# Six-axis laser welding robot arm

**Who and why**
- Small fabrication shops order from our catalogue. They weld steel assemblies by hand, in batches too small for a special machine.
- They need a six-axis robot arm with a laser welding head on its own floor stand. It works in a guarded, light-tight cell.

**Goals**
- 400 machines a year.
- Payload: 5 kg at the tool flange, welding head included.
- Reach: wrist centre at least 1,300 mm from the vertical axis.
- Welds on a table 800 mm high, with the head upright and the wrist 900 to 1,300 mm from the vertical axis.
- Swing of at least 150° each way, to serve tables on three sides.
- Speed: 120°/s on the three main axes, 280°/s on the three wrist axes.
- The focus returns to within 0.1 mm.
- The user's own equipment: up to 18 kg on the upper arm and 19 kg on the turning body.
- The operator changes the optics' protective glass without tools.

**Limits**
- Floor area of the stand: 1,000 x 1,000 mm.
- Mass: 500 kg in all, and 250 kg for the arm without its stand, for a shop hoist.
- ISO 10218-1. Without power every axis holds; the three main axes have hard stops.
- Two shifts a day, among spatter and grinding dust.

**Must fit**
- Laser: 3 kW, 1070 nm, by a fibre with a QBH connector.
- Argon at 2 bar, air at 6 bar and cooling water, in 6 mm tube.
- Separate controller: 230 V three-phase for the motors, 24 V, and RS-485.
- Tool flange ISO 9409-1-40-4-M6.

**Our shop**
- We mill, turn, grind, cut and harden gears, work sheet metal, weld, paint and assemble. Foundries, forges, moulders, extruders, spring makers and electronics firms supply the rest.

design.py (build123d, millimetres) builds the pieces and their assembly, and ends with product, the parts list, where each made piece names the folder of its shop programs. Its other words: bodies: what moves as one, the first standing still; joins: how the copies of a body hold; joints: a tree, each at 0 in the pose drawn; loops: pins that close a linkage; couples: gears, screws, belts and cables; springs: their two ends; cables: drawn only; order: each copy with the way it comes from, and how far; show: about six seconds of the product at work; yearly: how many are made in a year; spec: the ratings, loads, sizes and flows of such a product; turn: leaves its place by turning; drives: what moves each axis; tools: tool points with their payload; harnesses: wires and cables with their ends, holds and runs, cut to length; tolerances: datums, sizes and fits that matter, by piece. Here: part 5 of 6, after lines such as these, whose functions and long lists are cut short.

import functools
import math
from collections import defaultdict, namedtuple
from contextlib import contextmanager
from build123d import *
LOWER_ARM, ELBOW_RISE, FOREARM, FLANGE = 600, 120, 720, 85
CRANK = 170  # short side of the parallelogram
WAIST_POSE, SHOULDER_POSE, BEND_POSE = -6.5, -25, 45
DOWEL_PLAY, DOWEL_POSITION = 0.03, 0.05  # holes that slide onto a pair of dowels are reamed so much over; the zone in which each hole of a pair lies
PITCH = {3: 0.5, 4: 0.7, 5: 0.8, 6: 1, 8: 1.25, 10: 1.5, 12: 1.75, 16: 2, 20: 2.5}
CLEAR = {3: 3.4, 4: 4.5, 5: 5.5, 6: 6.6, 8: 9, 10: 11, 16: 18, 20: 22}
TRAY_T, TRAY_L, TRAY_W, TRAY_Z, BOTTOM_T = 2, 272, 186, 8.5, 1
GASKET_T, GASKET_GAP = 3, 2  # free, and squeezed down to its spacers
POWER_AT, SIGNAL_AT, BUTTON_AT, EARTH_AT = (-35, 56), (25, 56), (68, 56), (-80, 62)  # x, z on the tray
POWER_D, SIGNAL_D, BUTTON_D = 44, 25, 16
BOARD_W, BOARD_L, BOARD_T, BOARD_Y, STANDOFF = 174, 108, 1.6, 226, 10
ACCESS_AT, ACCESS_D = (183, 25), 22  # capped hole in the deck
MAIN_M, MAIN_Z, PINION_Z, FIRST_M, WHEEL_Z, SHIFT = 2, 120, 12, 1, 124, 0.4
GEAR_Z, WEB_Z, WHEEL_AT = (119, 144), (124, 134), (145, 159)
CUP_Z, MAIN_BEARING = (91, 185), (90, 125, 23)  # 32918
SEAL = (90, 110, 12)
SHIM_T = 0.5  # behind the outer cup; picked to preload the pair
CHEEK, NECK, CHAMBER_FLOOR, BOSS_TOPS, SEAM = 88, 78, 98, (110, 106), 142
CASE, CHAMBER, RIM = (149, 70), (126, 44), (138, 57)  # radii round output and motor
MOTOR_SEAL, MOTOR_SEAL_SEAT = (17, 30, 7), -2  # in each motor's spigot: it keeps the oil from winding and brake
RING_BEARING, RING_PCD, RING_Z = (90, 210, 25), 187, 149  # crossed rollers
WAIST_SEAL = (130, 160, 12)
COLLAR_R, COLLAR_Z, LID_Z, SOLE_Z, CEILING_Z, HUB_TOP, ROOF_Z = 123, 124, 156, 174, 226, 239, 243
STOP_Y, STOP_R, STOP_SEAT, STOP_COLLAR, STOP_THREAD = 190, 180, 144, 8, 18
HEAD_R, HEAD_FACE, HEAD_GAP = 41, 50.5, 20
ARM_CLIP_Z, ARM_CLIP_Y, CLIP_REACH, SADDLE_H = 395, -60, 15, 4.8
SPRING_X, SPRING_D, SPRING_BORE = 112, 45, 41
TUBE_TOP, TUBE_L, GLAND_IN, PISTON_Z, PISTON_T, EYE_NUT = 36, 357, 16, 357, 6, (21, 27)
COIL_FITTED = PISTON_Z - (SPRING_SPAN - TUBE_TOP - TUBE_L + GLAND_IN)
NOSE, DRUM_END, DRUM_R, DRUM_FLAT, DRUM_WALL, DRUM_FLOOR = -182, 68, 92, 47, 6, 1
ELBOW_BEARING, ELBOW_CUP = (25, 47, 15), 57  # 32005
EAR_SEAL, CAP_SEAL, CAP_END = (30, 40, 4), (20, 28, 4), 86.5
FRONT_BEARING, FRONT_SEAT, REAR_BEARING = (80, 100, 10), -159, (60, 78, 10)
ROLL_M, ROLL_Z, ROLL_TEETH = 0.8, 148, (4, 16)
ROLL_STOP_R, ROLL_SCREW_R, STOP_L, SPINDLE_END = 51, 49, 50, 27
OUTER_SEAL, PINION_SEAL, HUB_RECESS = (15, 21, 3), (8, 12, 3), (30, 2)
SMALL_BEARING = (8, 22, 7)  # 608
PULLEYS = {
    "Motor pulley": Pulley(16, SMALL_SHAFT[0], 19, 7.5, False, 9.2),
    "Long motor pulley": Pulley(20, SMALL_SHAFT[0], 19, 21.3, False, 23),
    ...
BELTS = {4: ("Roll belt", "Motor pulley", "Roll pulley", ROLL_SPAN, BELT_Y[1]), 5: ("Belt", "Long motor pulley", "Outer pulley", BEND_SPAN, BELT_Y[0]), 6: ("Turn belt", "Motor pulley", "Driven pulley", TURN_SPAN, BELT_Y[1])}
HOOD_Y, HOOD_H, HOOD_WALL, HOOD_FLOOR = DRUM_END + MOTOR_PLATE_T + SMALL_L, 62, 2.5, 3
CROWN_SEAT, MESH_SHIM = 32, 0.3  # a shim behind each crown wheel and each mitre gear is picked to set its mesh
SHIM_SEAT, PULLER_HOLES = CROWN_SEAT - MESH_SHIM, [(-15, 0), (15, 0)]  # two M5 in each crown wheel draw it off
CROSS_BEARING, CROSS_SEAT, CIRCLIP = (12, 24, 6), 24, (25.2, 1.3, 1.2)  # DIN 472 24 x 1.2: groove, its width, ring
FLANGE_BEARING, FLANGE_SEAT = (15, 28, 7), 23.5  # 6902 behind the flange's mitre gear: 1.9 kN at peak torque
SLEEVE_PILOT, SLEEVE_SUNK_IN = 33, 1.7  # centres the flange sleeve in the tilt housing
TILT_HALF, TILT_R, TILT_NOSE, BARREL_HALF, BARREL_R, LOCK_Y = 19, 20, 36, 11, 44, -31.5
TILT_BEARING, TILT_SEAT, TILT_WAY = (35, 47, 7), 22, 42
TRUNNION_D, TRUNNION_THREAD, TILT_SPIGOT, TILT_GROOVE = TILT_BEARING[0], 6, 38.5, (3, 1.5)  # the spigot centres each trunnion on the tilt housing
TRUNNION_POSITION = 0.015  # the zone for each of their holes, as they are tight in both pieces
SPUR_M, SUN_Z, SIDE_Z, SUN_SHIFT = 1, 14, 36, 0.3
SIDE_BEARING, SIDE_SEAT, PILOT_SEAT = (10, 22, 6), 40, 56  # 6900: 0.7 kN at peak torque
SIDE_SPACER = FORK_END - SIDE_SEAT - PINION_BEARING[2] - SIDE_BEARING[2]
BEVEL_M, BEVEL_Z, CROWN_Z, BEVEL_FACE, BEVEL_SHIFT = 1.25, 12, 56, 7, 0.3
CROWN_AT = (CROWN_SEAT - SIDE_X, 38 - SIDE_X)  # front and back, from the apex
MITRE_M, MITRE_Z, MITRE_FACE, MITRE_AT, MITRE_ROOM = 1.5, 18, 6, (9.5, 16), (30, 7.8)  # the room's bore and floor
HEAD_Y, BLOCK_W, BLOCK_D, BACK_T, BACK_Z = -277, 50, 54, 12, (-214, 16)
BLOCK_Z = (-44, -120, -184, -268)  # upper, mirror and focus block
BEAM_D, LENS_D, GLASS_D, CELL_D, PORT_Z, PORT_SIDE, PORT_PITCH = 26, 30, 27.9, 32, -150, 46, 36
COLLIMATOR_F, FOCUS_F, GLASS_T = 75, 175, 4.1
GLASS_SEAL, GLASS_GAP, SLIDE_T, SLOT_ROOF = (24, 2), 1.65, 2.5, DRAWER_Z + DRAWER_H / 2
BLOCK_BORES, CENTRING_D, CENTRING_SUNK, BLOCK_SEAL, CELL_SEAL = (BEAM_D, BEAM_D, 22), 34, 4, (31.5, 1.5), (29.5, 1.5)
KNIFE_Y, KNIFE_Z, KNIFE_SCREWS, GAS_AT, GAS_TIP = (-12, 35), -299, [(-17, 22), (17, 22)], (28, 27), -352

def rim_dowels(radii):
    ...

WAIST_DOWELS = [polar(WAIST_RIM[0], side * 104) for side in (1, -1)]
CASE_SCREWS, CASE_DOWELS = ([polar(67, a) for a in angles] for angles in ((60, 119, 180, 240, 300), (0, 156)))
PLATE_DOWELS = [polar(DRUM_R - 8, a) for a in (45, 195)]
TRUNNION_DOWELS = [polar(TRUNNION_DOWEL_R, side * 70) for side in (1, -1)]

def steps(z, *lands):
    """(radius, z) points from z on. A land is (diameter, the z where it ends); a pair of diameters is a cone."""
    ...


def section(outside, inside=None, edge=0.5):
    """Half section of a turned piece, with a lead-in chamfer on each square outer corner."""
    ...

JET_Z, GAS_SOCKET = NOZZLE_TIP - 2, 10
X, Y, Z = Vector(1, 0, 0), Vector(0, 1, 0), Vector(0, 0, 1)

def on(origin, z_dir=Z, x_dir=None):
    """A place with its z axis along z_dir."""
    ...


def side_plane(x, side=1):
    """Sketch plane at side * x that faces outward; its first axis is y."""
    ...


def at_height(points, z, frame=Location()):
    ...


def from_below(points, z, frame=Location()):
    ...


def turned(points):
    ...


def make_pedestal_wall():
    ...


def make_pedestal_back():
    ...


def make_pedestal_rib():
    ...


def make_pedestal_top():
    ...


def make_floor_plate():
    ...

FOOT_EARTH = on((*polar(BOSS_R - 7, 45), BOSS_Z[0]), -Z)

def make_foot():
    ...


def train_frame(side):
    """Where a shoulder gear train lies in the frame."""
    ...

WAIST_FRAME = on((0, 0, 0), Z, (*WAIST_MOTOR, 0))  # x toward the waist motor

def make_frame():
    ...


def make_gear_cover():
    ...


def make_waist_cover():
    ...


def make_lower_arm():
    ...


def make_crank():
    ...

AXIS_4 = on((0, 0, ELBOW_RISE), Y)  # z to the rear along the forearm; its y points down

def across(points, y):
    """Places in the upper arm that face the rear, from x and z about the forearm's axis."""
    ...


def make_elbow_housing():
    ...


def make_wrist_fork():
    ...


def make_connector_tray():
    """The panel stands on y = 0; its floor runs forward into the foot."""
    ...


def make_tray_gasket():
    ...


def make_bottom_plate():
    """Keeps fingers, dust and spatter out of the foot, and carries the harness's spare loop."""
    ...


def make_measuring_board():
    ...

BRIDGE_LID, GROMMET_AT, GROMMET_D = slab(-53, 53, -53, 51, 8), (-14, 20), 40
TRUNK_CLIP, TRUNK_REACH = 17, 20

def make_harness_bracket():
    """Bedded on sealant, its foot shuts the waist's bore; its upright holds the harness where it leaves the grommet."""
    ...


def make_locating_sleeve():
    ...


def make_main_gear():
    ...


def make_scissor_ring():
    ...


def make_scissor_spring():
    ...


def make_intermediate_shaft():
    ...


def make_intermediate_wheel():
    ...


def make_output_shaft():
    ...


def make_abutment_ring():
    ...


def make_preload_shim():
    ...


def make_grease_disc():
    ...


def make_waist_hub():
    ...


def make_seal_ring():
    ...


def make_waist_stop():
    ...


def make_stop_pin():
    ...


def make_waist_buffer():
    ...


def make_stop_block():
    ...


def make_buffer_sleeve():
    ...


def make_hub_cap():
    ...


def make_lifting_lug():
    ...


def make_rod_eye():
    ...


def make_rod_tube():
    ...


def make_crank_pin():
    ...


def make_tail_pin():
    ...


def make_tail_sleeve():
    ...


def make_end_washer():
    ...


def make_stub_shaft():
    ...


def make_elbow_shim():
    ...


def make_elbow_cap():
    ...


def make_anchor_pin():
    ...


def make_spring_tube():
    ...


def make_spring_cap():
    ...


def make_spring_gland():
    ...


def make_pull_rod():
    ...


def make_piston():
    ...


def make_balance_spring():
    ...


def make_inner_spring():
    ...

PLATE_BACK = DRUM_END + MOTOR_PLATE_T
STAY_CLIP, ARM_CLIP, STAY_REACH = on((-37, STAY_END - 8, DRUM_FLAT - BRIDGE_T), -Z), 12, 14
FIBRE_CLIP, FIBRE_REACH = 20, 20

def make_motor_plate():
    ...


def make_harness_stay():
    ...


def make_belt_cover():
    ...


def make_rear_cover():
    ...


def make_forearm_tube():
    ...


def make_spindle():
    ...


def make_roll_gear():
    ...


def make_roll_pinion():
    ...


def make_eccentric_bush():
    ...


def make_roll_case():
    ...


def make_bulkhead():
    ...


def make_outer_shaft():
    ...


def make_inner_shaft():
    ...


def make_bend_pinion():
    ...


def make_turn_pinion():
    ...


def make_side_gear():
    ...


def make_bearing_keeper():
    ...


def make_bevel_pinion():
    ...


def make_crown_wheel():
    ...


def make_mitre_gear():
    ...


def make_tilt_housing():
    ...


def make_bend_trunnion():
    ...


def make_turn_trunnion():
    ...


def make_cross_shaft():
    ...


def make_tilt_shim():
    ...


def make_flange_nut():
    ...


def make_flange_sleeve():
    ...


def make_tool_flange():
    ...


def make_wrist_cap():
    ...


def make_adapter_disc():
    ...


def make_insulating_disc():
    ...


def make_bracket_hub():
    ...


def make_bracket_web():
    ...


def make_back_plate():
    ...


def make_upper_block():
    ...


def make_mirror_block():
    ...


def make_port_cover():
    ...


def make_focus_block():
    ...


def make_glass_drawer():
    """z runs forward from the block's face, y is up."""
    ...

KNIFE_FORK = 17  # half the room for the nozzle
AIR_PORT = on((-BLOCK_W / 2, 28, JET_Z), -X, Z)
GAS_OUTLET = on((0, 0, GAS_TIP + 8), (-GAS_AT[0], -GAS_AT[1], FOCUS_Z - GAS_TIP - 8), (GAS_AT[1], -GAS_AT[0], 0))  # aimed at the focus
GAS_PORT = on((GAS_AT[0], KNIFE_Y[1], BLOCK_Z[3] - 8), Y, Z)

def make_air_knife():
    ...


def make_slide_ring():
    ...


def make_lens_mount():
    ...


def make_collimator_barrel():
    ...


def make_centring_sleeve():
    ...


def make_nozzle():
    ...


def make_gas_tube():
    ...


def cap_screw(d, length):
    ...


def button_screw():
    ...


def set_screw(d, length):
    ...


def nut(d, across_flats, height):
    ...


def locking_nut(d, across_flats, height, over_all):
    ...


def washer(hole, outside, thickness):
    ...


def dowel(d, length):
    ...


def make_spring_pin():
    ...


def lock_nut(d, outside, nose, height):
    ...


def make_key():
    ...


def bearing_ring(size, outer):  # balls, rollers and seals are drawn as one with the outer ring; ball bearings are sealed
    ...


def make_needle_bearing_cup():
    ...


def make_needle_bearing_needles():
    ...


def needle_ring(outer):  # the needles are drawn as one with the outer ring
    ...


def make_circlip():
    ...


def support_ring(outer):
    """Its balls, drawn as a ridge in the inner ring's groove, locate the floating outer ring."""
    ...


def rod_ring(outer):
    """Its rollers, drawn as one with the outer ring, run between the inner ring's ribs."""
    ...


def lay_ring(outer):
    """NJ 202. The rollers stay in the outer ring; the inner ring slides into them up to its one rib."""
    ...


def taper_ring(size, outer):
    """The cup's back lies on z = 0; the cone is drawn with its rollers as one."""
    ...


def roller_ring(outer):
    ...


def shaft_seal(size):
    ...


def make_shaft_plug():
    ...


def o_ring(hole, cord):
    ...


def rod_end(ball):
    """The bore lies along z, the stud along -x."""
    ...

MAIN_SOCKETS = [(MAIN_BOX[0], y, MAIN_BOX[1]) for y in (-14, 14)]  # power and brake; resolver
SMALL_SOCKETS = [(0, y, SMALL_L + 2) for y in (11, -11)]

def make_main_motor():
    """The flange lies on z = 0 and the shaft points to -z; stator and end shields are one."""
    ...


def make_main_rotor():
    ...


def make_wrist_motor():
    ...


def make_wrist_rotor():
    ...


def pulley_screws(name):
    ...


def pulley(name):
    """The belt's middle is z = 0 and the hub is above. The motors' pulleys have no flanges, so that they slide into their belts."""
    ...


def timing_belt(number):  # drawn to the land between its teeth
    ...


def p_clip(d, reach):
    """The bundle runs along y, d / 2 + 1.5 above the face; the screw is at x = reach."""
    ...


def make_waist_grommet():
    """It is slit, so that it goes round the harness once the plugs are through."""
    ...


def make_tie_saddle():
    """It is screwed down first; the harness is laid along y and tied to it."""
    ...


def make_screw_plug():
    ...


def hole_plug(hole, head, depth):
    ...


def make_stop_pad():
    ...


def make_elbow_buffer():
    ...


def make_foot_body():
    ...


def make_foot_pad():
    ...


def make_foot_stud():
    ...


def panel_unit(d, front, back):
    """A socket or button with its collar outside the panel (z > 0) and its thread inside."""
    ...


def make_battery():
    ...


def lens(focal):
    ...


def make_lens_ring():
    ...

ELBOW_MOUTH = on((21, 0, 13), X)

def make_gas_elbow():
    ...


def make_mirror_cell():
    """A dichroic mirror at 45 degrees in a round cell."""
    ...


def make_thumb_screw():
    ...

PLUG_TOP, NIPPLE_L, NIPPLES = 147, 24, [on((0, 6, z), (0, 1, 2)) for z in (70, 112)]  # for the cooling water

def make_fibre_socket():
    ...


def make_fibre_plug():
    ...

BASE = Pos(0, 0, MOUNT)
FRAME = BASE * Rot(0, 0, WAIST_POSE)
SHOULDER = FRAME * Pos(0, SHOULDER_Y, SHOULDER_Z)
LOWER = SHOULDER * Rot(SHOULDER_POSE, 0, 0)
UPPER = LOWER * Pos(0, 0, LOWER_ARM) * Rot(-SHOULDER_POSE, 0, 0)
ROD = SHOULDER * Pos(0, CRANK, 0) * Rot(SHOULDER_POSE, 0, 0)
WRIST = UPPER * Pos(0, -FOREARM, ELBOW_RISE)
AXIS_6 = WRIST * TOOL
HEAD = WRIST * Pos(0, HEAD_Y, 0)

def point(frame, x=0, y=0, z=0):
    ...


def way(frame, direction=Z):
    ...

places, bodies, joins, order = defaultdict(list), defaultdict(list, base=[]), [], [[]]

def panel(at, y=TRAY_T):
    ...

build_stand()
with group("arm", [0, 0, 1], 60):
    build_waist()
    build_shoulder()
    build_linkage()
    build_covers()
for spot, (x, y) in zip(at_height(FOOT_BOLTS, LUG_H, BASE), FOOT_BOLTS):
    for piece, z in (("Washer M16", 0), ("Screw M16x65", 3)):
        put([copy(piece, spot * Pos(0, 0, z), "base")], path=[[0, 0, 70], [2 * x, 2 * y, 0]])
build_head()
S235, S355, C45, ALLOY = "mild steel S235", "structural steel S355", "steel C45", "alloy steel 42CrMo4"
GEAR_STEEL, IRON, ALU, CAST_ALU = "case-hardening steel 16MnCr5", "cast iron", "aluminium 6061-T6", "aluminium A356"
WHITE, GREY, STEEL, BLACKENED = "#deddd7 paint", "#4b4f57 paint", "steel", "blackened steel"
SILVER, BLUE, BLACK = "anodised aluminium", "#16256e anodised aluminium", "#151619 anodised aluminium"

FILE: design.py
def made(folder, material, finish, **more):
    return {"folder": folder, "material": material, "finish": finish, **more}


def unit(name, material, finish, grams, **more):
    return {"bought": name, "material": material, "finish": finish, "grams": grams, **more}


def male(d, start, end, frame=Location(), pitch=None):
    return {"male": True, "d": d, "pitch": pitch or PITCH[d], "from": point(frame, z=start), "to": point(frame, z=end)}


def female(*sizes, **more):
    return {**male(*sizes, **more), "male": False}


def bought_pulley(name, grams):
    teeth, hole, hub, *_ = PULLEYS[name]
    return unit(f"timing pulley GT3 3 mm, {teeth} teeth, 9 mm belt, bore {hole}", "aluminium 6061", "aluminium", grams, threads=[female(4, hole / 2, hub / 2, screw) for screw in pulley_screws(name)])


def dowel_holes(mouths, zone=DOWEL_POSITION):
    """Reamed in one set-up with the bearing seats that they bring in line."""
    return {"features": [{"at": point(mouth, z=-3), "size": "H7", "position": zone} for mouth in mouths]}


tolerances = {
    "Frame": dowel_holes([*from_below(WAIST_DOWELS, SOLE_Z, WAIST_FRAME), *(p for side in (1, -1) for p in at_height(rim_dowels(RIM), SEAM, train_frame(side)))]),
    "Waist cover": dowel_holes(at_height(WAIST_DOWELS, SOLE_Z)),
    "Gear cover": dowel_holes(from_below(rim_dowels(RIM), SEAM)),
    "Elbow housing": dowel_holes(across(PLATE_DOWELS, DRUM_END) + across(CASE_DOWELS, DRUM_FLOOR)),
    "Roll case": dowel_holes([p * Rot(180, 0, 0) for p in across(CASE_DOWELS, DRUM_FLOOR)]),
    "Tilt housing": dowel_holes(at_height(TRUNNION_DOWELS, -2, Location(side_plane(TILT_HALF, -1))), TRUNNION_POSITION),
    "Bend trunnion": dowel_holes(from_below(TRUNNION_DOWELS, TILT_HALF - 2), TRUNNION_POSITION),
    "Motor plate": dowel_holes([p * Rot(180, 0, 0) for p in across(PLATE_DOWELS, DRUM_END)]),
}


def copies(name, piece):
    return [place * piece for place in places[name]]


# ---------------------------------------------------------------- mechanism
def hinge(name, on_body, moves, frame, axis=Z, travel=None, pose=0, **more):
    limits = {"range": [end - pose for end in travel]} if travel else {}
    return {"name": name, "type": "hinge", "on": on_body, "moves": moves, "at": point(frame), "axis": way(frame, axis), **limits, **more}


def geared(follows, drive, ratio, *between):
    return {"follows": follows, "drive": drive, "ratio": ratio, "between": list(between)}


MAIN_RATIO = MAIN_Z * WHEEL_Z / PINION_Z**2
WRIST_RATIO = SIDE_Z / SUN_Z * CROWN_Z / BEVEL_Z  # behind the belt
WRIST_DRIVES = [
    ("roll", "intermediate 4", "Motor pulley-1", ROLL_Z / PINION_Z, {}),
    ("bend", "outer shaft", "Long motor pulley-1", WRIST_RATIO, {"with": "roll"}),
    ("turn", "inner shaft", "Motor pulley-2", WRIST_RATIO, {"with": "bend"}),  # and with roll
]

joints = [
    hinge("waist", "base", "frame", BASE * Pos(0, 0, RING_Z + 12), Z, (-170, 170), WAIST_POSE),
    hinge("shoulder", "frame", "lower arm", SHOULDER, X, (-70, 70), SHOULDER_POSE),
    # axis 3 is the crank's angle to the frame; the controller keeps it within 70 degrees of axis 2
    hinge("elbow", "frame", "crank", SHOULDER, X, (-70, 70), after={"shoulder": -SHOULDER_POSE}),
    hinge("elbow pivot", "lower arm", "upper arm", UPPER, X),
    hinge("rod pivot", "crank", "rod", ROD, X),
    hinge("roll", "upper arm", "forearm", UPPER * AXIS_4, -Z, (-150, 150)),
    hinge("bend", "forearm", "tilt", WRIST, X, (-115, 115), BEND_POSE),
    hinge("turn", "tilt", "flange", AXIS_6 * Pos(0, 0, FLANGE), Z, (-300, 300)),
    hinge("intermediate 4", "upper arm", "intermediate 4", places["Roll pinion"][0], -Z),
    hinge("outer shaft", "forearm", "outer shaft", UPPER * AXIS_4),
    hinge("inner shaft", "forearm", "inner shaft", UPPER * AXIS_4),
    hinge("cross shaft", "tilt", "cross shaft", WRIST, X),
]
couples = [
    geared("intermediate 4", "roll", -ROLL_Z / PINION_Z, "Roll pinion-1", "Roll gear-1"),
    geared("side shaft 5", "bend", CROWN_Z / BEVEL_Z, "Bevel pinion-1", "Crown wheel-1"),
    geared("outer shaft", "side shaft 5", -SIDE_Z / SUN_Z, "Bend pinion-1", "Side gear-1"),
    geared("cross shaft", "turn", -1, "Mitre gear-2", "Mitre gear-1"),
    # Crown wheel 2 rides on the tilt housing: side shaft 6 truly follows cross shaft plus bend, and motors 5 and 6 their shafts plus roll
    geared("side shaft 6", "cross shaft", -CROWN_Z / BEVEL_Z, "Bevel pinion-2", "Crown wheel-2"),
    geared("inner shaft", "side shaft 6", -SIDE_Z / SUN_Z, "Turn pinion-1", "Side gear-2"),
]
loops = [{"between": ["rod", "upper arm"], "at": point(UPPER, y=CRANK), "axis": way(UPPER, X)}]
# 5 kg on the flange, 18 on the elbow housing and 19 on the frame
loads = [{"on": name, "newtons": 10 * kg, "way": [0, 0, -1]} for name, kg in (("Tool flange-1", 5), ("Elbow housing-1", 18), ("Frame-1", 19))]
springs, drives = [], []
for n, (axis, sense) in enumerate((("waist", 1), ("shoulder", 1), ("elbow", -1)), 1):
    joints += [hinge(f"intermediate {n}", "frame", f"intermediate {n}", places["Intermediate shaft"][n - 1] * Pos(0, 0, GEAR_Z[1])), hinge(f"rotor {n}", "frame", f"rotor {n}", places["Main rotor"][n - 1])]
    couples += [geared(f"intermediate {n}", axis, sense * MAIN_Z / PINION_Z, f"Intermediate shaft-{n}", f"Main gear-{n}"), geared(f"rotor {n}", f"intermediate {n}", -WHEEL_Z / PINION_Z, f"Main rotor-{n}", f"Intermediate wheel-{n}")]
    drives.append({"joint": axis, "by": [f"Main motor-{n}", f"Main rotor-{n}"], "rated": round(4.8 * MAIN_RATIO * 0.92), "peak": round(10 * MAIN_RATIO * 0.92), "speed": 120, "brake": True})
for n, (axis, shaft, wheel, gearing, also) in enumerate(WRIST_DRIVES, 1):
    belt, driver, driven, *_ = BELTS[n + 3]
    ratio = gearing * PULLEYS[driven].teeth / PULLEYS[driver].teeth
    joints.append(hinge(f"rotor {n + 3}", "upper arm", f"rotor {n + 3}", places["Wrist rotor"][n - 1]))
    couples.append({"follows": f"rotor {n + 3}", "drive": shaft, "between": [wheel, f"{driven}-1"], "belt": f"{belt}-1"})
    drives.append({"joint": axis, "by": [f"Wrist motor-{n}", f"Wrist rotor-{n}"], "rated": round(0.64 * ratio * 0.8), "peak": round(1 * ratio * 0.8), "speed": 280, "brake": True, **also})
for n, name in enumerate(("right", "left"), 1):
    low, high = places["Pull rod"][n - 1], places["Spring tube"][n - 1]
    joints.append(hinge(f"side shaft {n + 4}", "forearm", f"side shaft {n + 4}", places["Bevel pinion"][n - 1] * Pos(0, 0, PILOT_SEAT)))
    joints.append(hinge(f"{name} spring anchor", "frame", f"{name} pull rod", low, X))
    joints.append({"name": f"{name} spring stroke", "type": "slide", "on": f"{name} pull rod", "moves": f"{name} spring tube", "at": point(low, z=PISTON_Z), "axis": way(low)})
    loops.append({"between": [f"{name} spring tube", "lower arm"], "at": point(high), "axis": way(high, X)})
    for coil in ("Balance spring", "Inner spring"):
        springs.append({"copy": f"{coil}-{n}", "from": [f"{name} spring tube", point(low, z=PISTON_Z - COIL_FITTED)], "to": [f"{name} pull rod", point(low, z=PISTON_Z)]})

# ---------------------------------------------------------------- wiring
# The controller stands in a cabinet of its own and plugs into the two sockets on the foot. Its stop circuit opens the
# motor contactors and drops the brake output, so that the springs of all six brakes close; it also shuts the laser off. The cabinet
# holds the mains fuses and fuses its 24 V at 2.5 A. Linkage and beam are open: the robot works in a guarded, light-tight cell.
#   Motor power: six drives, 230 V three-phase, by the power socket. Axes 1 to 3 take 4.5 A (9.4 peak), 4 to 6 take 1.3 A (2 peak).
#   Brakes: 24 V, 2.25 A, from the controller's brake output or the release button, by the measuring board's J2 to J7.
#     The button frees all six at once: the upper arm is slung first.
#   Measuring board: 24 V, 0.17 A, by the signal socket. Without it, the 9 V battery gives 0.4 A for 2 s, and then 10 microamps.
#     If the turn counts are lost, each axis creeps to its buffer, at no more than rated torque, and is counted from there.
#   Resolvers: a converter each on the board, by three screened pairs from J2 to J7 and a plug of their own at the motor.
#     The screens are earthed at the board. Positions go to the controller by RS-485.
BRAKE_AMPS = [0.5] * 3 + [0.25] * 3
PHASE_AMPS = [4.5] * 3 + [1.3] * 3
BRANCHES = [(115, 175, 210), (95, 325, 350), (85, 305, 300), (85, 100, 125), (95, 45, 58), (115, 45, 58)]  # free lengths at the board, and to the two plugs of the motor
MOTOR_WAYS = [("branch", (56, 96, 262), (100, 128, 266)), ("waist", (-50, 80, 345), (-120, 118, 305), (-200, 80, 290)), ("branch", (60, 104, 270), (125, 110, 280), (200, 80, 290))]
TRUNK_D, ARM_BUNDLE_D, BRANCH_D = 17, 12.5, 10
FLEX = "PTFE 600 V flex"


def end(copy_name, by, frame, at, out, row=None, **more):
    return {"on": copy_name, "by": by, "at": point(frame, *at), "out": way(frame, out), **({"row": way(frame, row)} if row else {}), **more}


def on_board(reference, **more):
    return {"board": "Measuring board-1", "ref": reference, **more}


def tied(number, d):
    place = places["Tie saddle"][number - 1]
    return {"tie": f"Tie saddle-{number}", "at": point(place, z=SADDLE_H + d / 2), "along": way(place, Y)}


def clamped(piece, d):
    place = places[piece][0]
    return {"by": f"{piece}-1", "at": point(place, z=d / 2 + 1.5), "along": way(place, Y)}


def led(frame, *points):
    return [point(frame, *p) for p in points]

def arm_harness():
    ends = {"power": end("Power socket-1", "M40 26", panel(POWER_AT), (0, 0, -22), -Z, mm2=1, amps=12)}
    ends["earth"] = end("Earth nut-1", "ring M5", panel(EARTH_AT, 0), (0, 0, -4.7), Y, -Z)
    ends["foot"] = end("Foot-1", "ring M5", BASE * FOOT_EARTH, (0, 0, 0), X, Z)
    holds = {
        "tray": tied(5, TRUNK_D),
        "branch": tied(4, BRANCH_D),
        "waist": clamped("Trunk clip", TRUNK_CLIP),
        **{name: tied(n, ARM_BUNDLE_D) for n, name in enumerate(("shoulder", "arm", "tail"), 1)},
        "motors": clamped("Harness clip", ARM_CLIP),
        "cover": {"at": point(UPPER, 0, HOOD_Y + 34, 68), "along": way(UPPER, Z)},
    }
    runs = [
        ["power", 175, *led(BASE, (-75, 235, 50)), "earth"],
        {"via": ["power", 170, *led(BASE, (-14, 165, 48)), "tray"], "cover": "braid"},
        # these two have a spare loop, so that the tray comes out far enough for the board to be changed
        ["tray", 285, *led(BASE, (30, 10, 30), (110, -10, 45), (125, 45, 80)), "foot"],
        # through the waist the wires and thin pairs lie loose in their sleeve, so that each twists by itself
        {"via": ["tray", 630, *led(BASE, (0, 0, 26), (-40, -70, 30), (-95, -40, 32), (-55, 5, 42), (0, 0, 120)), *led(FRAME, (*GROMMET_AT, ROOF_Z + 8)), "waist"], "cover": "sleeve"},
        {"via": ["waist", 300, *led(FRAME, (-56, 10, 370), (-48, -80, 425)), "shoulder"], "cover": "sleeve"},
        {"via": ["waist", 106, *led(FRAME, (-14, 58, 336)), "branch"], "cover": "sleeve"},
        {"via": ["shoulder", 420, *led(LOWER, (-30, -36, 120)), "arm"], "cover": "sleeve"},
        {"via": ["arm", 312, *led(LOWER, (0, -24, 550)), "tail"], "cover": "sleeve"},
        {"via": ["tail", 132, "motors", 200, *led(UPPER, (-37, 240, 10), (-32, 275, -15), (-12, 280, 25)), "cover"], "cover": "sleeve"},
    ]
    wires, cables = [["PE", "power.25", "earth.1", "AWG18 600 V green-yellow"], ["PE", "power.26", "foot.1", "AWG18 600 V green-yellow"]], []
    for n, (brake, amps, (to_board, *to_motor)) in enumerate(zip(BRAKE_AMPS, PHASE_AMPS, BRANCHES), 1):
        plug, resolver, socket = f"motor{n}", f"resolver{n}", f"axis{n}"
        ends[socket] = on_board(f"J{n + 1}", keyed="numbered sleeves, in the order of the axes")
        runs.append([socket, to_board, "tray"])
        for k, (name, length) in enumerate(zip((plug, resolver), to_motor)):
            if n <= 3:
                ends[name] = end(f"Main motor-{n}", ("M17 6", "M12 12")[k], places["Main motor"][n - 1], MAIN_SOCKETS[k], -Z, keyed="numbered sleeves")
                start, *by = MOTOR_WAYS[n - 1]
                runs.append({"via": [start, length, *led(FRAME, *by), name], "cover": "sleeve"})
            else:
                inward = way(UPPER, X if n == 5 else -X)
                ends[name] = end(f"Wrist motor-{n - 3}", ("M12 power 6", "M12 12")[k], places["Wrist motor"][n - 4], SMALL_SOCKETS[k], Z, exit=inward, keyed="numbered sleeves")
                runs.append(["cover", length, name])
        for pin, (phase, colour) in enumerate(zip("UVW", ("brown", "black", "grey")), 1):
            wires.append([f"{phase}{n}", f"power.{4 * n - 4 + pin}", f"{plug}.{pin}", f"AWG20 {FLEX} {colour}", amps])
        wires.append(["PE", f"power.{4 * n}", f"{plug}.4", f"AWG20 {FLEX} green-yellow"])
        wires += [["BRAKE", f"{socket}.12", f"{plug}.5", "AWG22 PTFE flex red", brake], ["GND", f"{socket}.6", f"{plug}.6", "AWG22 PTFE flex blue", brake]]
        exciter = "EXC_" + "AB"[n > 3]
        for k, (high, low, screen) in enumerate(((f"COS{n}", f"COSLO{n}", 1), (f"SIN{n}", f"SINLO{n}", 2), (exciter + "P", exciter + "N", 7))):
            cores = [(high, 9 + k, "white"), (low, 3 + k, "brown"), ("SCREEN", screen, "grey")]
            cables.append({"kind": "1x2x0.09 screened robot cable", "d": 2.7, "from": socket, "to": resolver, "cores": [[net, str(pin), str(far), colour, 0.02] for far, (net, pin, colour) in enumerate(cores, 3 * k + 1)]})
    return {"name": "Arm", "after": "@connector tray", "ends": ends, "holds": holds, "runs": runs, "wires": wires, "cables": cables}


def tray_lead(name, source, reference, length, wires):
    """From a unit on the connector tray to the board; the pins have the same numbers at both ends."""
    listed = [[net, f"unit.{pin}", f"board.{pin}", kind, amps] for pin, net, kind, amps in wires]
    return {"name": name, "after": "Earth nut-1", "ends": {"unit": source, "board": on_board(reference)}, "runs": [{"via": ["unit", length, "board"], "cover": "twisted"}], "wires": listed}


harnesses = [
    tray_lead("Signal lead", end("Signal socket-1", "solder", panel(SIGNAL_AT), (0, 0, -16), -Z, X, pitch=3), "J1", 115, [(1, "BUS_A", "AWG24 green", 0.05), (4, "BUS_B", "AWG24 yellow", 0.05), (2, "BRAKE_IN", "AWG20 orange", 2.25), (3, "+24V", "AWG20 red", 2.4), (6, "GND", "AWG20 blue", 2.4)]),
    tray_lead("Button lead", end("Brake button-1", "solder", panel(BUTTON_AT), (0, 0, -26), -Z, X, pitch=6), "J9", 110, [(1, "BRAKE", "AWG22 orange", 2.25), (2, "+24V", "AWG22 red", 2.25)]),
    tray_lead("Battery lead", end("Battery-1", "lead", places["Battery"][0], (20, -14, 17), Z, X), "J8", 60, [(1, "BAT", "AWG24 red", 0.4), (2, "GND", "AWG24 black", 0.4)]),
    arm_harness(),
]

# The fibre and the four hoses come with the laser source and its cooler, and are drawn only. They hang loosely along the forearm
# and over the elbow to the floor. So hung, they don't follow the whole range of the wrist: the program must keep within theirs.
DRAPE = [
    ("flange", WRIST * on((-130, -10, 70), (-1, 5, -9))),
    ("upper arm", WRIST * on((-115, 190, -72), (1, 8, 0))),
    ("upper arm", WRIST * on((-72, 540, 55), (1, 8, 3))),
    ("upper arm", places["Fibre clip"][0] * on((0, 0, FIBRE_CLIP / 2 + 1.5), Y)),
    ("upper arm", UPPER * on((-130, 340, 70), (-1, 1, -5))),
    ("frame", FRAME * on((-260, 520, 0), (-1, 1, -12))),
    ("base", on((-470, 640, 9), (-3, 1, 0), Y)),
    ("base", on((-760, 520, 9), (-1, -2, 0), (-2, 1, 0))),
]


def laser_line(d, finish, in_bundle, *from_head):
    """From its fitting, by points and headings on the head, into the bundle."""
    arch = [["flange", point(HEAD, *at), way(HEAD, heading)] for at, heading in from_head]
    return {"d": d, "finish": finish, "through": arch + [[body, point(place, *in_bundle), way(place)] for body, place in DRAPE]}


shield_gas = {"of": "argon gas", "bar": 2, "in": point(HEAD * GAS_PORT * ELBOW_MOUTH, z=-2), "out": point(HEAD * Pos(*GAS_AT) * GAS_OUTLET, z=3), "bore": 2}  # 25 litres a minute
cross_jet = {"of": "air", "bar": 6, "in": point(HEAD * AIR_PORT * ELBOW_MOUTH, z=-2), "out": point(HEAD, 0, KNIFE_FORK + 1, JET_Z), "bore": 0.7}  # 220 litres a minute, at the speed of sound
YELLOW, HOSE = "#e2b91e plastic", "#e6e9e8 plastic"
cables = [
    laser_line(8, YELLOW, (0, -5.5), ((0, 0, PLUG_TOP), Z), ((-55, 105, 240), (-1, 2, 0))),
    laser_line(6, HOSE, (-6.5, -1.5), (point(NIPPLES[0], z=NIPPLE_L), way(NIPPLES[0])), ((-60, 170, 200), (-1, 2, 0))),
    laser_line(6, HOSE, (6.5, -1.5), (point(NIPPLES[1], z=NIPPLE_L), way(NIPPLES[1])), ((-40, 190, 225), (-1, 2, 0))),
    laser_line(6, HOSE, (3.4, 5), (point(GAS_PORT * ELBOW_MOUTH), Z), ((20, 44, BACK_Z[1]), Z), ((-55, 190, 165), (-1, 2, 0))),  # gas
    laser_line(6, HOSE, (-3.4, 5), (point(AIR_PORT * ELBOW_MOUTH), Z), ((-36, 44, BACK_Z[1]), Z), ((-72, 185, 155), (-1, 2, 0))),  # air
]

if __name__ == "__main__":
    assembly = Compound(children=[
        *copies("Floor plate", make_floor_plate()),  # Floor plate
        *copies("Pedestal top", make_pedestal_top()),  # Pedestal top
        *copies("Pedestal wall", make_pedestal_wall()),  # Pedestal wall
        *copies("Pedestal back", make_pedestal_back()),  # Pedestal back
        *copies("Pedestal rib", make_pedestal_rib()),  # Pedestal rib
        *copies("Locating sleeve", make_locating_sleeve()),  # Locating sleeve
        *copies("Foot", make_foot()),  # Foot
        *copies("Connector tray", make_connector_tray()),  # Connector tray
        *copies("Tray gasket", make_tray_gasket()),  # Tray gasket
        *copies("Bottom plate", make_bottom_plate()),  # Bottom plate
        *copies("Measuring board", make_measuring_board()),  # Measuring board
        *copies("Waist cover", make_waist_cover()),  # Waist cover
        *copies("Waist stop", make_waist_stop()),  # Waist stop
        *copies("Waist buffer", make_waist_buffer()),  # Waist buffer
        *copies("Waist hub", make_waist_hub()),  # Waist hub
        *copies("Seal ring", make_seal_ring()),  # Seal ring
        *copies("Stop pin", make_stop_pin()),  # Stop pin
        *copies("Buffer sleeve", make_buffer_sleeve()),  # Buffer sleeve
        *copies("Frame", make_frame()),  # Frame
        *copies("Stop block", make_stop_block()),  # Stop block
        *copies("Harness bracket", make_harness_bracket()),  # Harness bracket
        *copies("Main gear", make_main_gear()),  # Main gear
        *copies("Scissor ring", make_scissor_ring()),  # Scissor ring
        *copies("Scissor spring", make_scissor_spring()),  # Scissor spring
        *copies("Intermediate shaft", make_intermediate_shaft()),  # Intermediate shaft
        *copies("Intermediate wheel", make_intermediate_wheel()),  # Intermediate wheel
        *copies("Grease disc", make_grease_disc()),  # Grease disc
        *copies("Output shaft", make_output_shaft()),  # Output shaft
        *copies("Abutment ring", make_abutment_ring()),  # Abutment ring
        *copies("Gear cover", make_gear_cover()),  # Gear cover
        *copies("Preload shim", make_preload_shim()),  # Preload shim
        *copies("Hub cap", make_hub_cap()),  # Hub cap
        *copies("Lifting lug", make_lifting_lug()),  # Lifting lug
        *copies("Lower arm", make_lower_arm()),  # Lower arm
        *copies("Crank", make_crank()),  # Crank
        *copies("Crank pin", make_crank_pin()),  # Crank pin
        *copies("Rod tube", make_rod_tube()),  # Rod tube
        *copies("Rod eye", make_rod_eye()),  # Rod eye
        *copies("Tail pin", make_tail_pin()),  # Tail pin
        *copies("Tail sleeve", make_tail_sleeve()),  # Tail sleeve
        *copies("End washer", make_end_washer()),  # End washer
        *copies("Stub shaft", make_stub_shaft()),  # Stub shaft
        *copies("Elbow shim", make_elbow_shim()),  # Elbow shim
        *copies("Elbow cap", make_elbow_cap()),  # Elbow cap
        *copies("Anchor pin", make_anchor_pin()),  # Anchor pin
        *copies("Spring tube", make_spring_tube()),  # Spring tube
        *copies("Spring cap", make_spring_cap()),  # Spring cap
        *copies("Spring gland", make_spring_gland()),  # Spring gland
        *copies("Pull rod", make_pull_rod()),  # Pull rod
        *copies("Piston", make_piston()),  # Piston
        *copies("Balance spring", make_balance_spring()),  # Balance spring
        *copies("Inner spring", make_inner_spring()),  # Inner spring
        *copies("Elbow housing", make_elbow_housing()),  # Elbow housing
        *copies("Motor plate", make_motor_plate()),  # Motor plate
        *copies("Belt cover", make_belt_cover()),  # Belt cover
        *copies("Harness stay", make_harness_stay()),  # Harness stay
        *copies("Rear cover", make_rear_cover()),  # Rear cover
        *copies("Forearm tube", make_forearm_tube()),  # Forearm tube
        *copies("Spindle", make_spindle()),  # Spindle
        *copies("Roll gear", make_roll_gear()),  # Roll gear
        *copies("Roll pinion", make_roll_pinion()),  # Roll pinion
        *copies("Eccentric bush", make_eccentric_bush()),  # Eccentric bush
        *copies("Roll case", make_roll_case()),  # Roll case
        *copies("Bulkhead", make_bulkhead()),  # Bulkhead
        *copies("Outer shaft", make_outer_shaft()),  # Outer shaft
        *copies("Inner shaft", make_inner_shaft()),  # Inner shaft
        *copies("Bend pinion", make_bend_pinion()),  # Bend pinion
        *copies("Turn pinion", make_turn_pinion()),  # Turn pinion
        *copies("Wrist fork", make_wrist_fork()),  # Wrist fork
        *copies("Wrist cap", make_wrist_cap()),  # Wrist cap
        *copies("Bearing keeper", make_bearing_keeper()),  # Bearing keeper
        *copies("Side gear", make_side_gear()),  # Side gear
        *copies("Bevel pinion", make_bevel_pinion()),  # Bevel pinion
        *copies("Crown wheel", make_crown_wheel()),  # Crown wheel
        *copies("Mitre gear", make_mitre_gear()),  # Mitre gear
        *copies("Tilt housing", make_tilt_housing()),  # Tilt housing
        *copies("Tilt shim", make_tilt_shim()),  # Tilt shim
        *copies("Bend trunnion", make_bend_trunnion()),  # Bend trunnion
        *copies("Turn trunnion", make_turn_trunnion()),  # Turn trunnion
        *copies("Cross shaft", make_cross_shaft()),  # Cross shaft
        *copies("Flange sleeve", make_flange_sleeve()),  # Flange sleeve
        *copies("Tool flange", make_tool_flange()),  # Tool flange
        *copies("Flange nut", make_flange_nut()),  # Flange nut
        *copies("Adapter disc", make_adapter_disc()),  # Adapter disc
        *copies("Insulating disc", make_insulating_disc()),  # Insulating disc
        *copies("Bracket hub", make_bracket_hub()),  # Bracket hub
        *copies("Bracket web", make_bracket_web()),  # Bracket web
        *copies("Back plate", make_back_plate()),  # Back plate
        *copies("Upper block", make_upper_block()),  # Upper block
        *copies("Lens mount", make_lens_mount()),  # Lens mount
        *copies("Collimator barrel", make_collimator_barrel()),  # Collimator barrel
        *copies("Mirror block", make_mirror_block()),  # Mirror block
        *copies("Centring sleeve", make_centring_sleeve()),  # Centring sleeve
        *copies("Port cover", make_port_cover()),  # Port cover
        *copies("Focus block", make_focus_block()),  # Focus block
        *copies("Glass drawer", make_glass_drawer()),  # Glass drawer
        *copies("Slide ring", make_slide_ring()),  # Slide ring
        *copies("Nozzle", make_nozzle()),  # Nozzle
        *copies("Air knife", make_air_knife()),  # Air knife
        *copies("Gas tube", make_gas_tube()),  # Gas tube
        *copies("Levelling foot", make_foot_body()),  # Levelling foot
        *copies("Levelling pad", make_foot_pad()),  # Levelling pad
        *copies("Levelling stud", make_foot_stud()),  # Levelling stud
        *copies("Waist bearing outer", roller_ring(True)),  # Waist bearing outer
        *copies("Waist bearing inner", roller_ring(False)),  # Waist bearing inner
        *copies("Main motor", make_main_motor()),  # Main motor
        *copies("Main rotor", make_main_rotor()),  # Main rotor
        *copies("Main brake", washer(18, 80, 30)),  # Main brake
        *copies("Main resolver", washer(18, 52, 18)),  # Main resolver
        *copies("Wrist motor", make_wrist_motor()),  # Wrist motor
        *copies("Wrist rotor", make_wrist_rotor()),  # Wrist rotor
        *copies("Wrist brake", washer(9, 46, 28)),  # Wrist brake
        *copies("Wrist resolver", washer(9, 37, 16)),  # Wrist resolver
        *copies("Motor O-ring", o_ring(76, 2.5)),  # Motor O-ring
        *copies("Glass O-ring", o_ring(*GLASS_SEAL)),  # Glass O-ring
        *copies("Block O-ring", o_ring(*BLOCK_SEAL)),  # Block O-ring
        *copies("Cell O-ring", o_ring(*CELL_SEAL)),  # Cell O-ring
        *copies("Bearing 32918 cup", taper_ring(MAIN_BEARING, True)),  # Bearing 32918 cup
        *copies("Bearing 32918 cone", taper_ring(MAIN_BEARING, False)),  # Bearing 32918 cone
        *copies("Bearing 32005 cup", taper_ring(ELBOW_BEARING, True)),  # Bearing 32005 cup
        *copies("Bearing 32005 cone", taper_ring(ELBOW_BEARING, False)),  # Bearing 32005 cone
        *copies("Bearing 61820 outer", support_ring(True)),  # Bearing 61820 outer
        *copies("Bearing 61820 inner", support_ring(False)),  # Bearing 61820 inner
        *copies("Bearing 61816 outer", bearing_ring(FRONT_BEARING, True)),  # Bearing 61816 outer
        *copies("Bearing 61816 inner", bearing_ring(FRONT_BEARING, False)),  # Bearing 61816 inner
        *copies("Bearing 61812 outer", bearing_ring(REAR_BEARING, True)),  # Bearing 61812 outer
        *copies("Bearing 61812 inner", bearing_ring(REAR_BEARING, False)),  # Bearing 61812 inner
        *copies("Bearing 61807 outer", bearing_ring(TILT_BEARING, True)),  # Bearing 61807 outer
        *copies("Bearing 61807 inner", bearing_ring(TILT_BEARING, False)),  # Bearing 61807 inner
        *copies("Bearing NNF5005 outer", rod_ring(True)),  # Bearing NNF5005 outer
        *copies("Bearing NNF5005 inner", rod_ring(False)),  # Bearing NNF5005 inner
        *copies("Bearing 608 outer", bearing_ring(SMALL_BEARING, True)),  # Bearing 608 outer
        *copies("Bearing 608 inner", bearing_ring(SMALL_BEARING, False)),  # Bearing 608 inner
        *copies("Bearing 6900 outer", bearing_ring(SIDE_BEARING, True)),  # Bearing 6900 outer
        *copies("Bearing 6900 inner", bearing_ring(SIDE_BEARING, False)),  # Bearing 6900 inner
        *copies("Bearing 6901 outer", bearing_ring(CROSS_BEARING, True)),  # Bearing 6901 outer
        *copies("Bearing 6901 inner", bearing_ring(CROSS_BEARING, False)),  # Bearing 6901 inner
        *copies("Bearing 6902 outer", bearing_ring(FLANGE_BEARING, True)),  # Bearing 6902 outer
        *copies("Bearing 6902 inner", bearing_ring(FLANGE_BEARING, False)),  # Bearing 6902 inner
        *copies("Bearing 6802 outer", bearing_ring((15, 24, 5), True)),  # Bearing 6802 outer
        *copies("Bearing 6802 inner", bearing_ring((15, 24, 5), False)),  # Bearing 6802 inner
        *copies("Bearing 6803 outer", bearing_ring((17, 26, 5), True)),  # Bearing 6803 outer
        *copies("Bearing 6803 inner", bearing_ring((17, 26, 5), False)),  # Bearing 6803 inner
        *copies("Bearing 6805 outer", bearing_ring((25, 37, 7), True)),  # Bearing 6805 outer
        *copies("Bearing 6805 inner", bearing_ring((25, 37, 7), False)),  # Bearing 6805 inner
        *copies("Bearing NJ202 outer", lay_ring(True)),  # Bearing NJ202 outer
        *copies("Bearing NJ202 inner", lay_ring(False)),  # Bearing NJ202 inner
        *copies("Bearing NA4900 outer", needle_ring(True)),  # Bearing NA4900 outer
        *copies("Bearing NA4900 inner", needle_ring(False)),  # Bearing NA4900 inner
        *copies("Bearing HK0808 outer", make_needle_bearing_cup()),  # Bearing HK0808 outer
        *copies("Bearing HK0808 inner", make_needle_bearing_needles()),  # Bearing HK0808 inner
        *copies("Shaft plug", make_shaft_plug()),  # Shaft plug
        *copies("Waist seal", shaft_seal(WAIST_SEAL)),  # Waist seal
        *copies("Seal 90", shaft_seal(SEAL)),  # Seal 90
        *copies("Motor seal", shaft_seal(MOTOR_SEAL)),  # Motor seal
        *copies("Flange seal", shaft_seal((20, 30, 5))),  # Flange seal
        *copies("Ear seal", shaft_seal(EAR_SEAL)),  # Ear seal
        *copies("Cap seal", shaft_seal(CAP_SEAL)),  # Cap seal
        *copies("Outer seal", shaft_seal(OUTER_SEAL)),  # Outer seal
        *copies("Pinion seal", shaft_seal(PINION_SEAL)),  # Pinion seal
        *copies("Key", make_key()),  # Key
        *copies("Circlip 24", make_circlip()),  # Circlip 24
        *copies("Lock nut KM12", lock_nut(60, 80, 73, 11)),  # Lock nut KM12
        *copies("Lock nut KM5", lock_nut(25, 38, 32, 7)),  # Lock nut KM5
        *copies("Rod end", rod_end(False)),  # Rod end
        *copies("Rod end ball", rod_end(True)),  # Rod end ball
        *copies("Motor pulley", pulley("Motor pulley")),  # Motor pulley
        *copies("Long motor pulley", pulley("Long motor pulley")),  # Long motor pulley
        *copies("Driven pulley", pulley("Driven pulley")),  # Driven pulley
        *copies("Outer pulley", pulley("Outer pulley")),  # Outer pulley
        *copies("Roll pulley", pulley("Roll pulley")),  # Roll pulley
        *copies("Roll belt", timing_belt(4)),  # Roll belt
        *copies("Belt", timing_belt(5)),  # Belt
        *copies("Turn belt", timing_belt(6)),  # Turn belt
        *copies("Oil plug", make_screw_plug()),  # Oil plug
        *copies("Filler plug", make_screw_plug()),  # Filler plug
        *copies("Deck plug", hole_plug(ACCESS_D, 28, 6)),  # Deck plug
        *copies("Grease plug", hole_plug(28, 34, 5)),  # Grease plug
        *copies("Stop pad", make_stop_pad()),  # Stop pad
        *copies("Elbow buffer", make_elbow_buffer()),  # Elbow buffer
        *copies("Fibre clip", p_clip(FIBRE_CLIP, FIBRE_REACH)),  # Fibre clip
        *copies("Trunk clip", p_clip(TRUNK_CLIP, TRUNK_REACH)),  # Trunk clip
        *copies("Harness clip", p_clip(ARM_CLIP, STAY_REACH)),  # Harness clip
        *copies("Waist grommet", make_waist_grommet()),  # Waist grommet
        *copies("Standoff", washer(3, 4.2, STANDOFF + TRAY_T)),  # Standoff
        *copies("Stud M3", dowel(3, 10)),  # Stud M3
        *copies("Stud M5", dowel(5, 12)),  # Stud M5
        *copies("Tie saddle", make_tie_saddle()),  # Tie saddle
        *copies("Gasket spacer", washer(5.3, 10, GASKET_GAP)),  # Gasket spacer
        *copies("Small plug", hole_plug(CLEAR[6], 10, 5)),  # Small plug
        *copies("Locking nut M3", locking_nut(3, 5.5, 2.4, 4)),  # Locking nut M3
        *copies("Locking nut M5", locking_nut(5, 8, 4.7, 6.2)),  # Locking nut M5
        *copies("Locking nut M12", locking_nut(12, 18, 10.8, 14.4)),  # Locking nut M12
        *copies("Battery", make_battery()),  # Battery
        *copies("Power socket", panel_unit(POWER_D, 24, 22)),  # Power socket
        *copies("Power socket nut", lock_nut(POWER_D, POWER_D + 8, POWER_D + 6, 4)),  # Power socket nut
        *copies("Signal socket", panel_unit(SIGNAL_D, 18, 16)),  # Signal socket
        *copies("Signal socket nut", lock_nut(SIGNAL_D, SIGNAL_D + 8, SIGNAL_D + 6, 4)),  # Signal socket nut
        *copies("Brake button", panel_unit(BUTTON_D, 8, 26)),  # Brake button
        *copies("Brake button nut", lock_nut(BUTTON_D, BUTTON_D + 6, BUTTON_D + 4, 3)),  # Brake button nut
        *copies("Collimating lens", lens(COLLIMATOR_F)),  # Collimating lens
        *copies("Focusing lens", lens(FOCUS_F)),  # Focusing lens
        *copies("Lens ring", make_lens_ring()),  # Lens ring
        *copies("Gas elbow", make_gas_elbow()),  # Gas elbow
        *copies("Cover glass", turned(section(steps(0, (GLASS_D, GLASS_T)), edge=0.2))),  # Cover glass
        *copies("Mirror cell", make_mirror_cell()),  # Mirror cell
        *copies("Thumb screw", make_thumb_screw()),  # Thumb screw
        *copies("Fibre socket", make_fibre_socket()),  # Fibre socket
        *copies("Fibre plug", make_fibre_plug()),  # Fibre plug
        *copies("Dowel 8x20", dowel(8, 20)),  # Dowel 8x20
        *copies("Dowel 6x12", dowel(6, 12)),  # Dowel 6x12
        *copies("Dowel 5x12", dowel(5, 12)),  # Dowel 5x12
        *copies("Cross pin", make_spring_pin()),  # Cross pin
        *copies("Nut M20", nut(20, 30, 18)),  # Nut M20
        *copies("Thin nut M20", nut(20, 30, 10)),  # Thin nut M20
        *copies("Thin nut M12", nut(12, 18, 6)),  # Thin nut M12
        *copies("Washer M4", washer(4.3, 9, 0.8)),  # Washer M4
        *copies("Earth nut", nut(5, 8, 4.7)),  # Earth nut
        *copies("Washer M20", washer(21, 37, 3)),  # Washer M20
        *copies("Washer M16", washer(17, 30, 3)),  # Washer M16
        *copies("Shim ring 8", washer(8.1, 12, 1)),  # Shim ring 8
        *copies("Mesh shim", washer(12.1, 14.5, MESH_SHIM)),  # Mesh shim
        *copies("Sleeve shim", washer(SLEEVE_PILOT + 0.1, 38, MESH_SHIM)),  # Sleeve shim
        *copies("Spindle shim", washer(60.1, 64, SHIM_T)),  # Spindle shim
        *copies("Cross spacer", washer(12.1, 14.5, SHIM_SEAT - CROSS_SEAT - CROSS_BEARING[2])),  # Cross spacer
        *copies("Pinion spacer", washer(10.1, 13, SIDE_SPACER)),  # Pinion spacer
        *copies("Outer spacer", washer(19, SIDE_BEARING[1] - 0.1, SIDE_SPACER)),  # Outer spacer
        *copies("Large washer M4", washer(4.3, 12, 1)),  # Large washer M4
        *copies("Button screw M5x10", button_screw()),  # Button screw M5x10
        *copies("Screw M3x6", cap_screw(3, 6)),  # Screw M3x6
        *copies("Screw M3x10", cap_screw(3, 10)),  # Screw M3x10
        *copies("Screw M4x8", cap_screw(4, 8)),  # Screw M4x8
        *copies("Screw M4x10", cap_screw(4, 10)),  # Screw M4x10
        *copies("Screw M4x12", cap_screw(4, 12)),  # Screw M4x12
        *copies("Screw M4x16", cap_screw(4, 16)),  # Screw M4x16
        *copies("Screw M4x40", cap_screw(4, 40)),  # Screw M4x40
        *copies("Screw M4x60", cap_screw(4, 60)),  # Screw M4x60
        *copies("Screw M5x10", cap_screw(5, 10)),  # Screw M5x10
        *copies("Screw M5x12", cap_screw(5, 12)),  # Screw M5x12
        *copies("Screw M5x16", cap_screw(5, 16)),  # Screw M5x16
        *copies("Screw M5x20", cap_screw(5, 20)),  # Screw M5x20
        *copies("Screw M6x8", cap_screw(6, 8)),  # Screw M6x8
        *copies("Screw M6x12", cap_screw(6, 12)),  # Screw M6x12
        *copies("Screw M6x20", cap_screw(6, 20)),  # Screw M6x20
        *copies("Screw M6x30", cap_screw(6, 30)),  # Screw M6x30
        *copies("Screw M8x16", cap_screw(8, 16)),  # Screw M8x16
        *copies("Screw M8x20", cap_screw(8, 20)),  # Screw M8x20
        *copies("Screw M8x25", cap_screw(8, 25)),  # Screw M8x25
        *copies("Screw M8x30", cap_screw(8, 30)),  # Screw M8x30
        *copies("Screw M8x35", cap_screw(8, 35)),  # Screw M8x35
        *copies("Screw M8x65", cap_screw(8, 65)),  # Screw M8x65
        *copies("Screw M10x45", cap_screw(10, 45)),  # Screw M10x45
        *copies("Screw M16x65", cap_screw(16, 65)),  # Screw M16x65
        *copies("Set screw M4x4", set_screw(4, 4)),  # Set screw M4x4
        *copies("Set screw M4x5", set_screw(4, 5)),  # Set screw M4x5
        *copies("Set screw M4x10", set_screw(4, 10)),  # Set screw M4x10
        *copies("Set screw M5x8", set_screw(5, 8)),  # Set screw M5x8
        *copies("Set screw M6x16", set_screw(6, 16)),  # Set screw M6x16
    ])

product = {
    "name": "Six-axis laser welding robot on a pedestal",
    "yearly": 400,
    "pieces": {
        "Floor plate": made("floor_plate", S235, GREY),
        "Pedestal top": made("pedestal_top", S235, GREY),
        "Pedestal wall": made("pedestal_wall", S235, GREY),
        "Pedestal back": made("pedestal_back", S235, GREY),
        "Pedestal rib": made("pedestal_rib", S235, GREY),
        "Locating sleeve": made("locating_sleeve", C45, BLACKENED),
        "Foot": made("foot", IRON, WHITE),
        "Connector tray": made("connector_tray", "steel DC01", WHITE),
        "Tray gasket": made("tray_gasket", "foam", "black rubber"),
        "Bottom plate": made("bottom_plate", "galvanised steel DX51D", "zinc steel"),
        "Measuring board": made("measuring_board", "FR4", "green plastic"),
        "Waist cover": made("waist_cover", IRON, WHITE, threads=[female(20, STOP_SEAT, STOP_SEAT + STOP_THREAD + 3, Pos(STOP_Y, 0), 1.5)]),
        "Waist stop": made("waist_stop", S355, BLACKENED, threads=[male(20, -STOP_THREAD, -2.3, pitch=1.5)]),
        "Waist buffer": made("waist_buffer", "TPU", "black rubber"),
        "Waist hub": made("waist_hub", ALLOY, STEEL),
        "Seal ring": made("seal_ring", C45, STEEL),
        "Stop pin": made("stop_pin", ALLOY, BLACKENED, threads=[male(10, -11, -2.3)]),
        "Buffer sleeve": made("buffer_sleeve", "TPU", "black rubber"),
        "Frame": made("frame", IRON, WHITE),
        "Stop block": made("stop_block", "TPU", "#d9d5c4 plastic"),
        "Harness bracket": made("harness_bracket", S235, WHITE),
        "Main gear": made("main_gear", GEAR_STEEL, STEEL),
        "Scissor ring": made("scissor_ring", GEAR_STEEL, STEEL),
        "Scissor spring": made("scissor_spring", "spring steel", STEEL),
        "Intermediate shaft": made("intermediate_shaft", GEAR_STEEL, STEEL),
        "Intermediate wheel": made("intermediate_wheel", GEAR_STEEL, STEEL),
        "Grease disc": made("grease_disc", "steel DC01", STEEL),
        "Output shaft": made("output_shaft", ALLOY, STEEL),
        "Abutment ring": made("abutment_ring", C45, STEEL),
        "Gear cover": made("gear_cover", IRON, WHITE),
        "Preload shim": made("preload_shim", "steel DC01", STEEL),
        "Hub cap": made("hub_cap", ALU, WHITE),
        "Lifting lug": made("lifting_lug", S355, WHITE),
        "Lower arm": made("lower_arm", "ductile iron", WHITE, threads=[female(20, HEAD_GAP, 39, on((0, 0, LOWER_ARM), X * side), 1.5) for side in (1, -1)]),
        "Crank": made("crank", "ductile iron", WHITE),
        "Crank pin": made("crank_pin", ALLOY, BLACKENED),
        "Rod tube": made("rod_tube", S355, WHITE),
        "Rod eye": made("rod_eye", S355, WHITE),
        "Tail pin": made("tail_pin", ALLOY, WHITE),
        "Tail sleeve": made("tail_sleeve", C45, "zinc steel"),
        "End washer": made("end_washer", C45, "zinc steel"),
        "Stub shaft": made("stub_shaft", ALLOY, "zinc steel", threads=[male(20, HEAD_GAP + 1, 36, pitch=1.5), male(25, 82, 71, pitch=1.5), male(12, SPRING_X + 24, SPRING_X + 7)]),
        "Elbow shim": made("elbow_shim", C45, STEEL),
        "Elbow cap": made("elbow_cap", ALU, WHITE),
        "Anchor pin": made("anchor_pin", ALLOY, "zinc steel", threads=[male(12, SPRING_X - 24, SPRING_X - 7)]),
        "Spring tube": made("spring_tube", S355, WHITE, threads=[female(42, -TUBE_TOP, -TUBE_TOP - 18, pitch=1), female(42, -TUBE_TOP - TUBE_L, 18 - TUBE_TOP - TUBE_L, pitch=1)]),
        "Spring cap": made("spring_cap", C45, WHITE, threads=[male(42, -TUBE_TOP - GLAND_IN, -TUBE_TOP - 2, pitch=1)]),
        "Spring gland": made("spring_gland", "phosphor bronze", WHITE, threads=[male(42, GLAND_IN, 2, pitch=1)]),
        "Pull rod": made("pull_rod", C45, "chrome"),
        "Piston": made("piston", "phosphor bronze", "bronze"),
        "Balance spring": made("balance_spring", "spring steel", BLACKENED),
        "Inner spring": made("inner_spring", "spring steel", BLACKENED),
        "Elbow housing": made("elbow_housing", CAST_ALU, WHITE),
        "Motor plate": made("motor_plate", ALU, WHITE, threads=[female(10, DRUM_END, PLATE_BACK, across([(0, -ROLL_STOP_R)], 0)[0])]),
        "Belt cover": made("belt_cover", "steel DC01", WHITE),
        "Harness stay": made("harness_stay", S235, WHITE),
        "Rear cover": made("rear_cover", "PC-ABS V0", WHITE.replace("paint", "plastic")),
        "Forearm tube": made("forearm_tube", S355, WHITE),
        "Spindle": made("spindle", ALLOY, STEEL, threads=[male(60, SPINDLE_END, ROLL_TEETH[1] - 1, pitch=2)]),

        "Roll gear": made("roll_gear", ALLOY, STEEL),
        "Roll pinion": made("roll_pinion", GEAR_STEEL, STEEL),
        "Eccentric bush": made("eccentric_bush", C45, STEEL),
        "Roll case": made("roll_case", ALU, "aluminium"),
        "Bulkhead": made("bulkhead", ALU, "aluminium"),
        "Outer shaft": made("outer_shaft", "hardened shaft steel", STEEL),
        "Inner shaft": made("inner_shaft", "hardened shaft steel", STEEL),
        "Bend pinion": made("bend_pinion", GEAR_STEEL, STEEL),
        "Turn pinion": made("turn_pinion", GEAR_STEEL, STEEL),
        "Wrist fork": made("wrist_fork", CAST_ALU, WHITE),
        "Wrist cap": made("wrist_cap", ALU, WHITE),
        "Bearing keeper": made("bearing_keeper", S235, BLACKENED),
        "Side gear": made("side_gear", GEAR_STEEL, STEEL),
        "Bevel pinion": unit("bevel pinion shaft, module 1.25, 12 teeth, case-hardened and lapped", GEAR_STEEL, STEEL, 46),
        "Crown wheel": unit("bevel wheel, module 1.25, 56 teeth, case-hardened and lapped", GEAR_STEEL, STEEL, 175, threads=[female(5, *CROWN_AT[::-1], Pos(x, y)) for x, y in PULLER_HOLES]),
        "Mitre gear": unit("mitre gear, module 1.5, 18 teeth, case-hardened and lapped", GEAR_STEEL, STEEL, 21),
        "Tilt housing": made("tilt_housing", C45, WHITE, threads=[female(32, TILT_NOSE - SLEEVE_SUNK_IN, 21.5, on((0, 0, 0), -Y), 1), female(TRUNNION_D, TILT_HALF, TILT_HALF - TRUNNION_THREAD, on((0, 0, 0), X), 1)]),
        "Tilt shim": made("tilt_shim", C45, STEEL),
        "Bend trunnion": made("bend_trunnion", ALLOY, STEEL),
        "Turn trunnion": made("turn_trunnion", ALLOY, STEEL, threads=[male(TRUNNION_D, 13.5, 19.5, pitch=1)]),
        "Cross shaft": made("cross_shaft", GEAR_STEEL, STEEL),
        "Flange sleeve": made("flange_sleeve", C45, WHITE, threads=[male(32, FLANGE_SEAT, TILT_NOSE - 3, pitch=1)]),
        "Tool flange": made("tool_flange", ALLOY, "zinc steel", threads=[male(FLANGE_BEARING[0], MITRE_AT[1], FLANGE_SEAT + 0.5, pitch=1)]),
        "Flange nut": made("flange_nut", C45, STEEL, threads=[female(FLANGE_BEARING[0], 0, 7, pitch=1)]),
        "Adapter disc": made("adapter_disc", ALU, SILVER),
        "Insulating disc": made("insulating_disc", "phenolic laminate", "black plastic"),
        "Bracket hub": made("bracket_hub", ALU, SILVER),
        "Bracket web": made("bracket_web", ALU, SILVER),
        "Back plate": made("back_plate", ALU, SILVER),
        "Upper block": made("upper_block", ALU, SILVER, threads=[female(32, BLOCK_Z[0], BLOCK_Z[0] - 10, pitch=1)]),
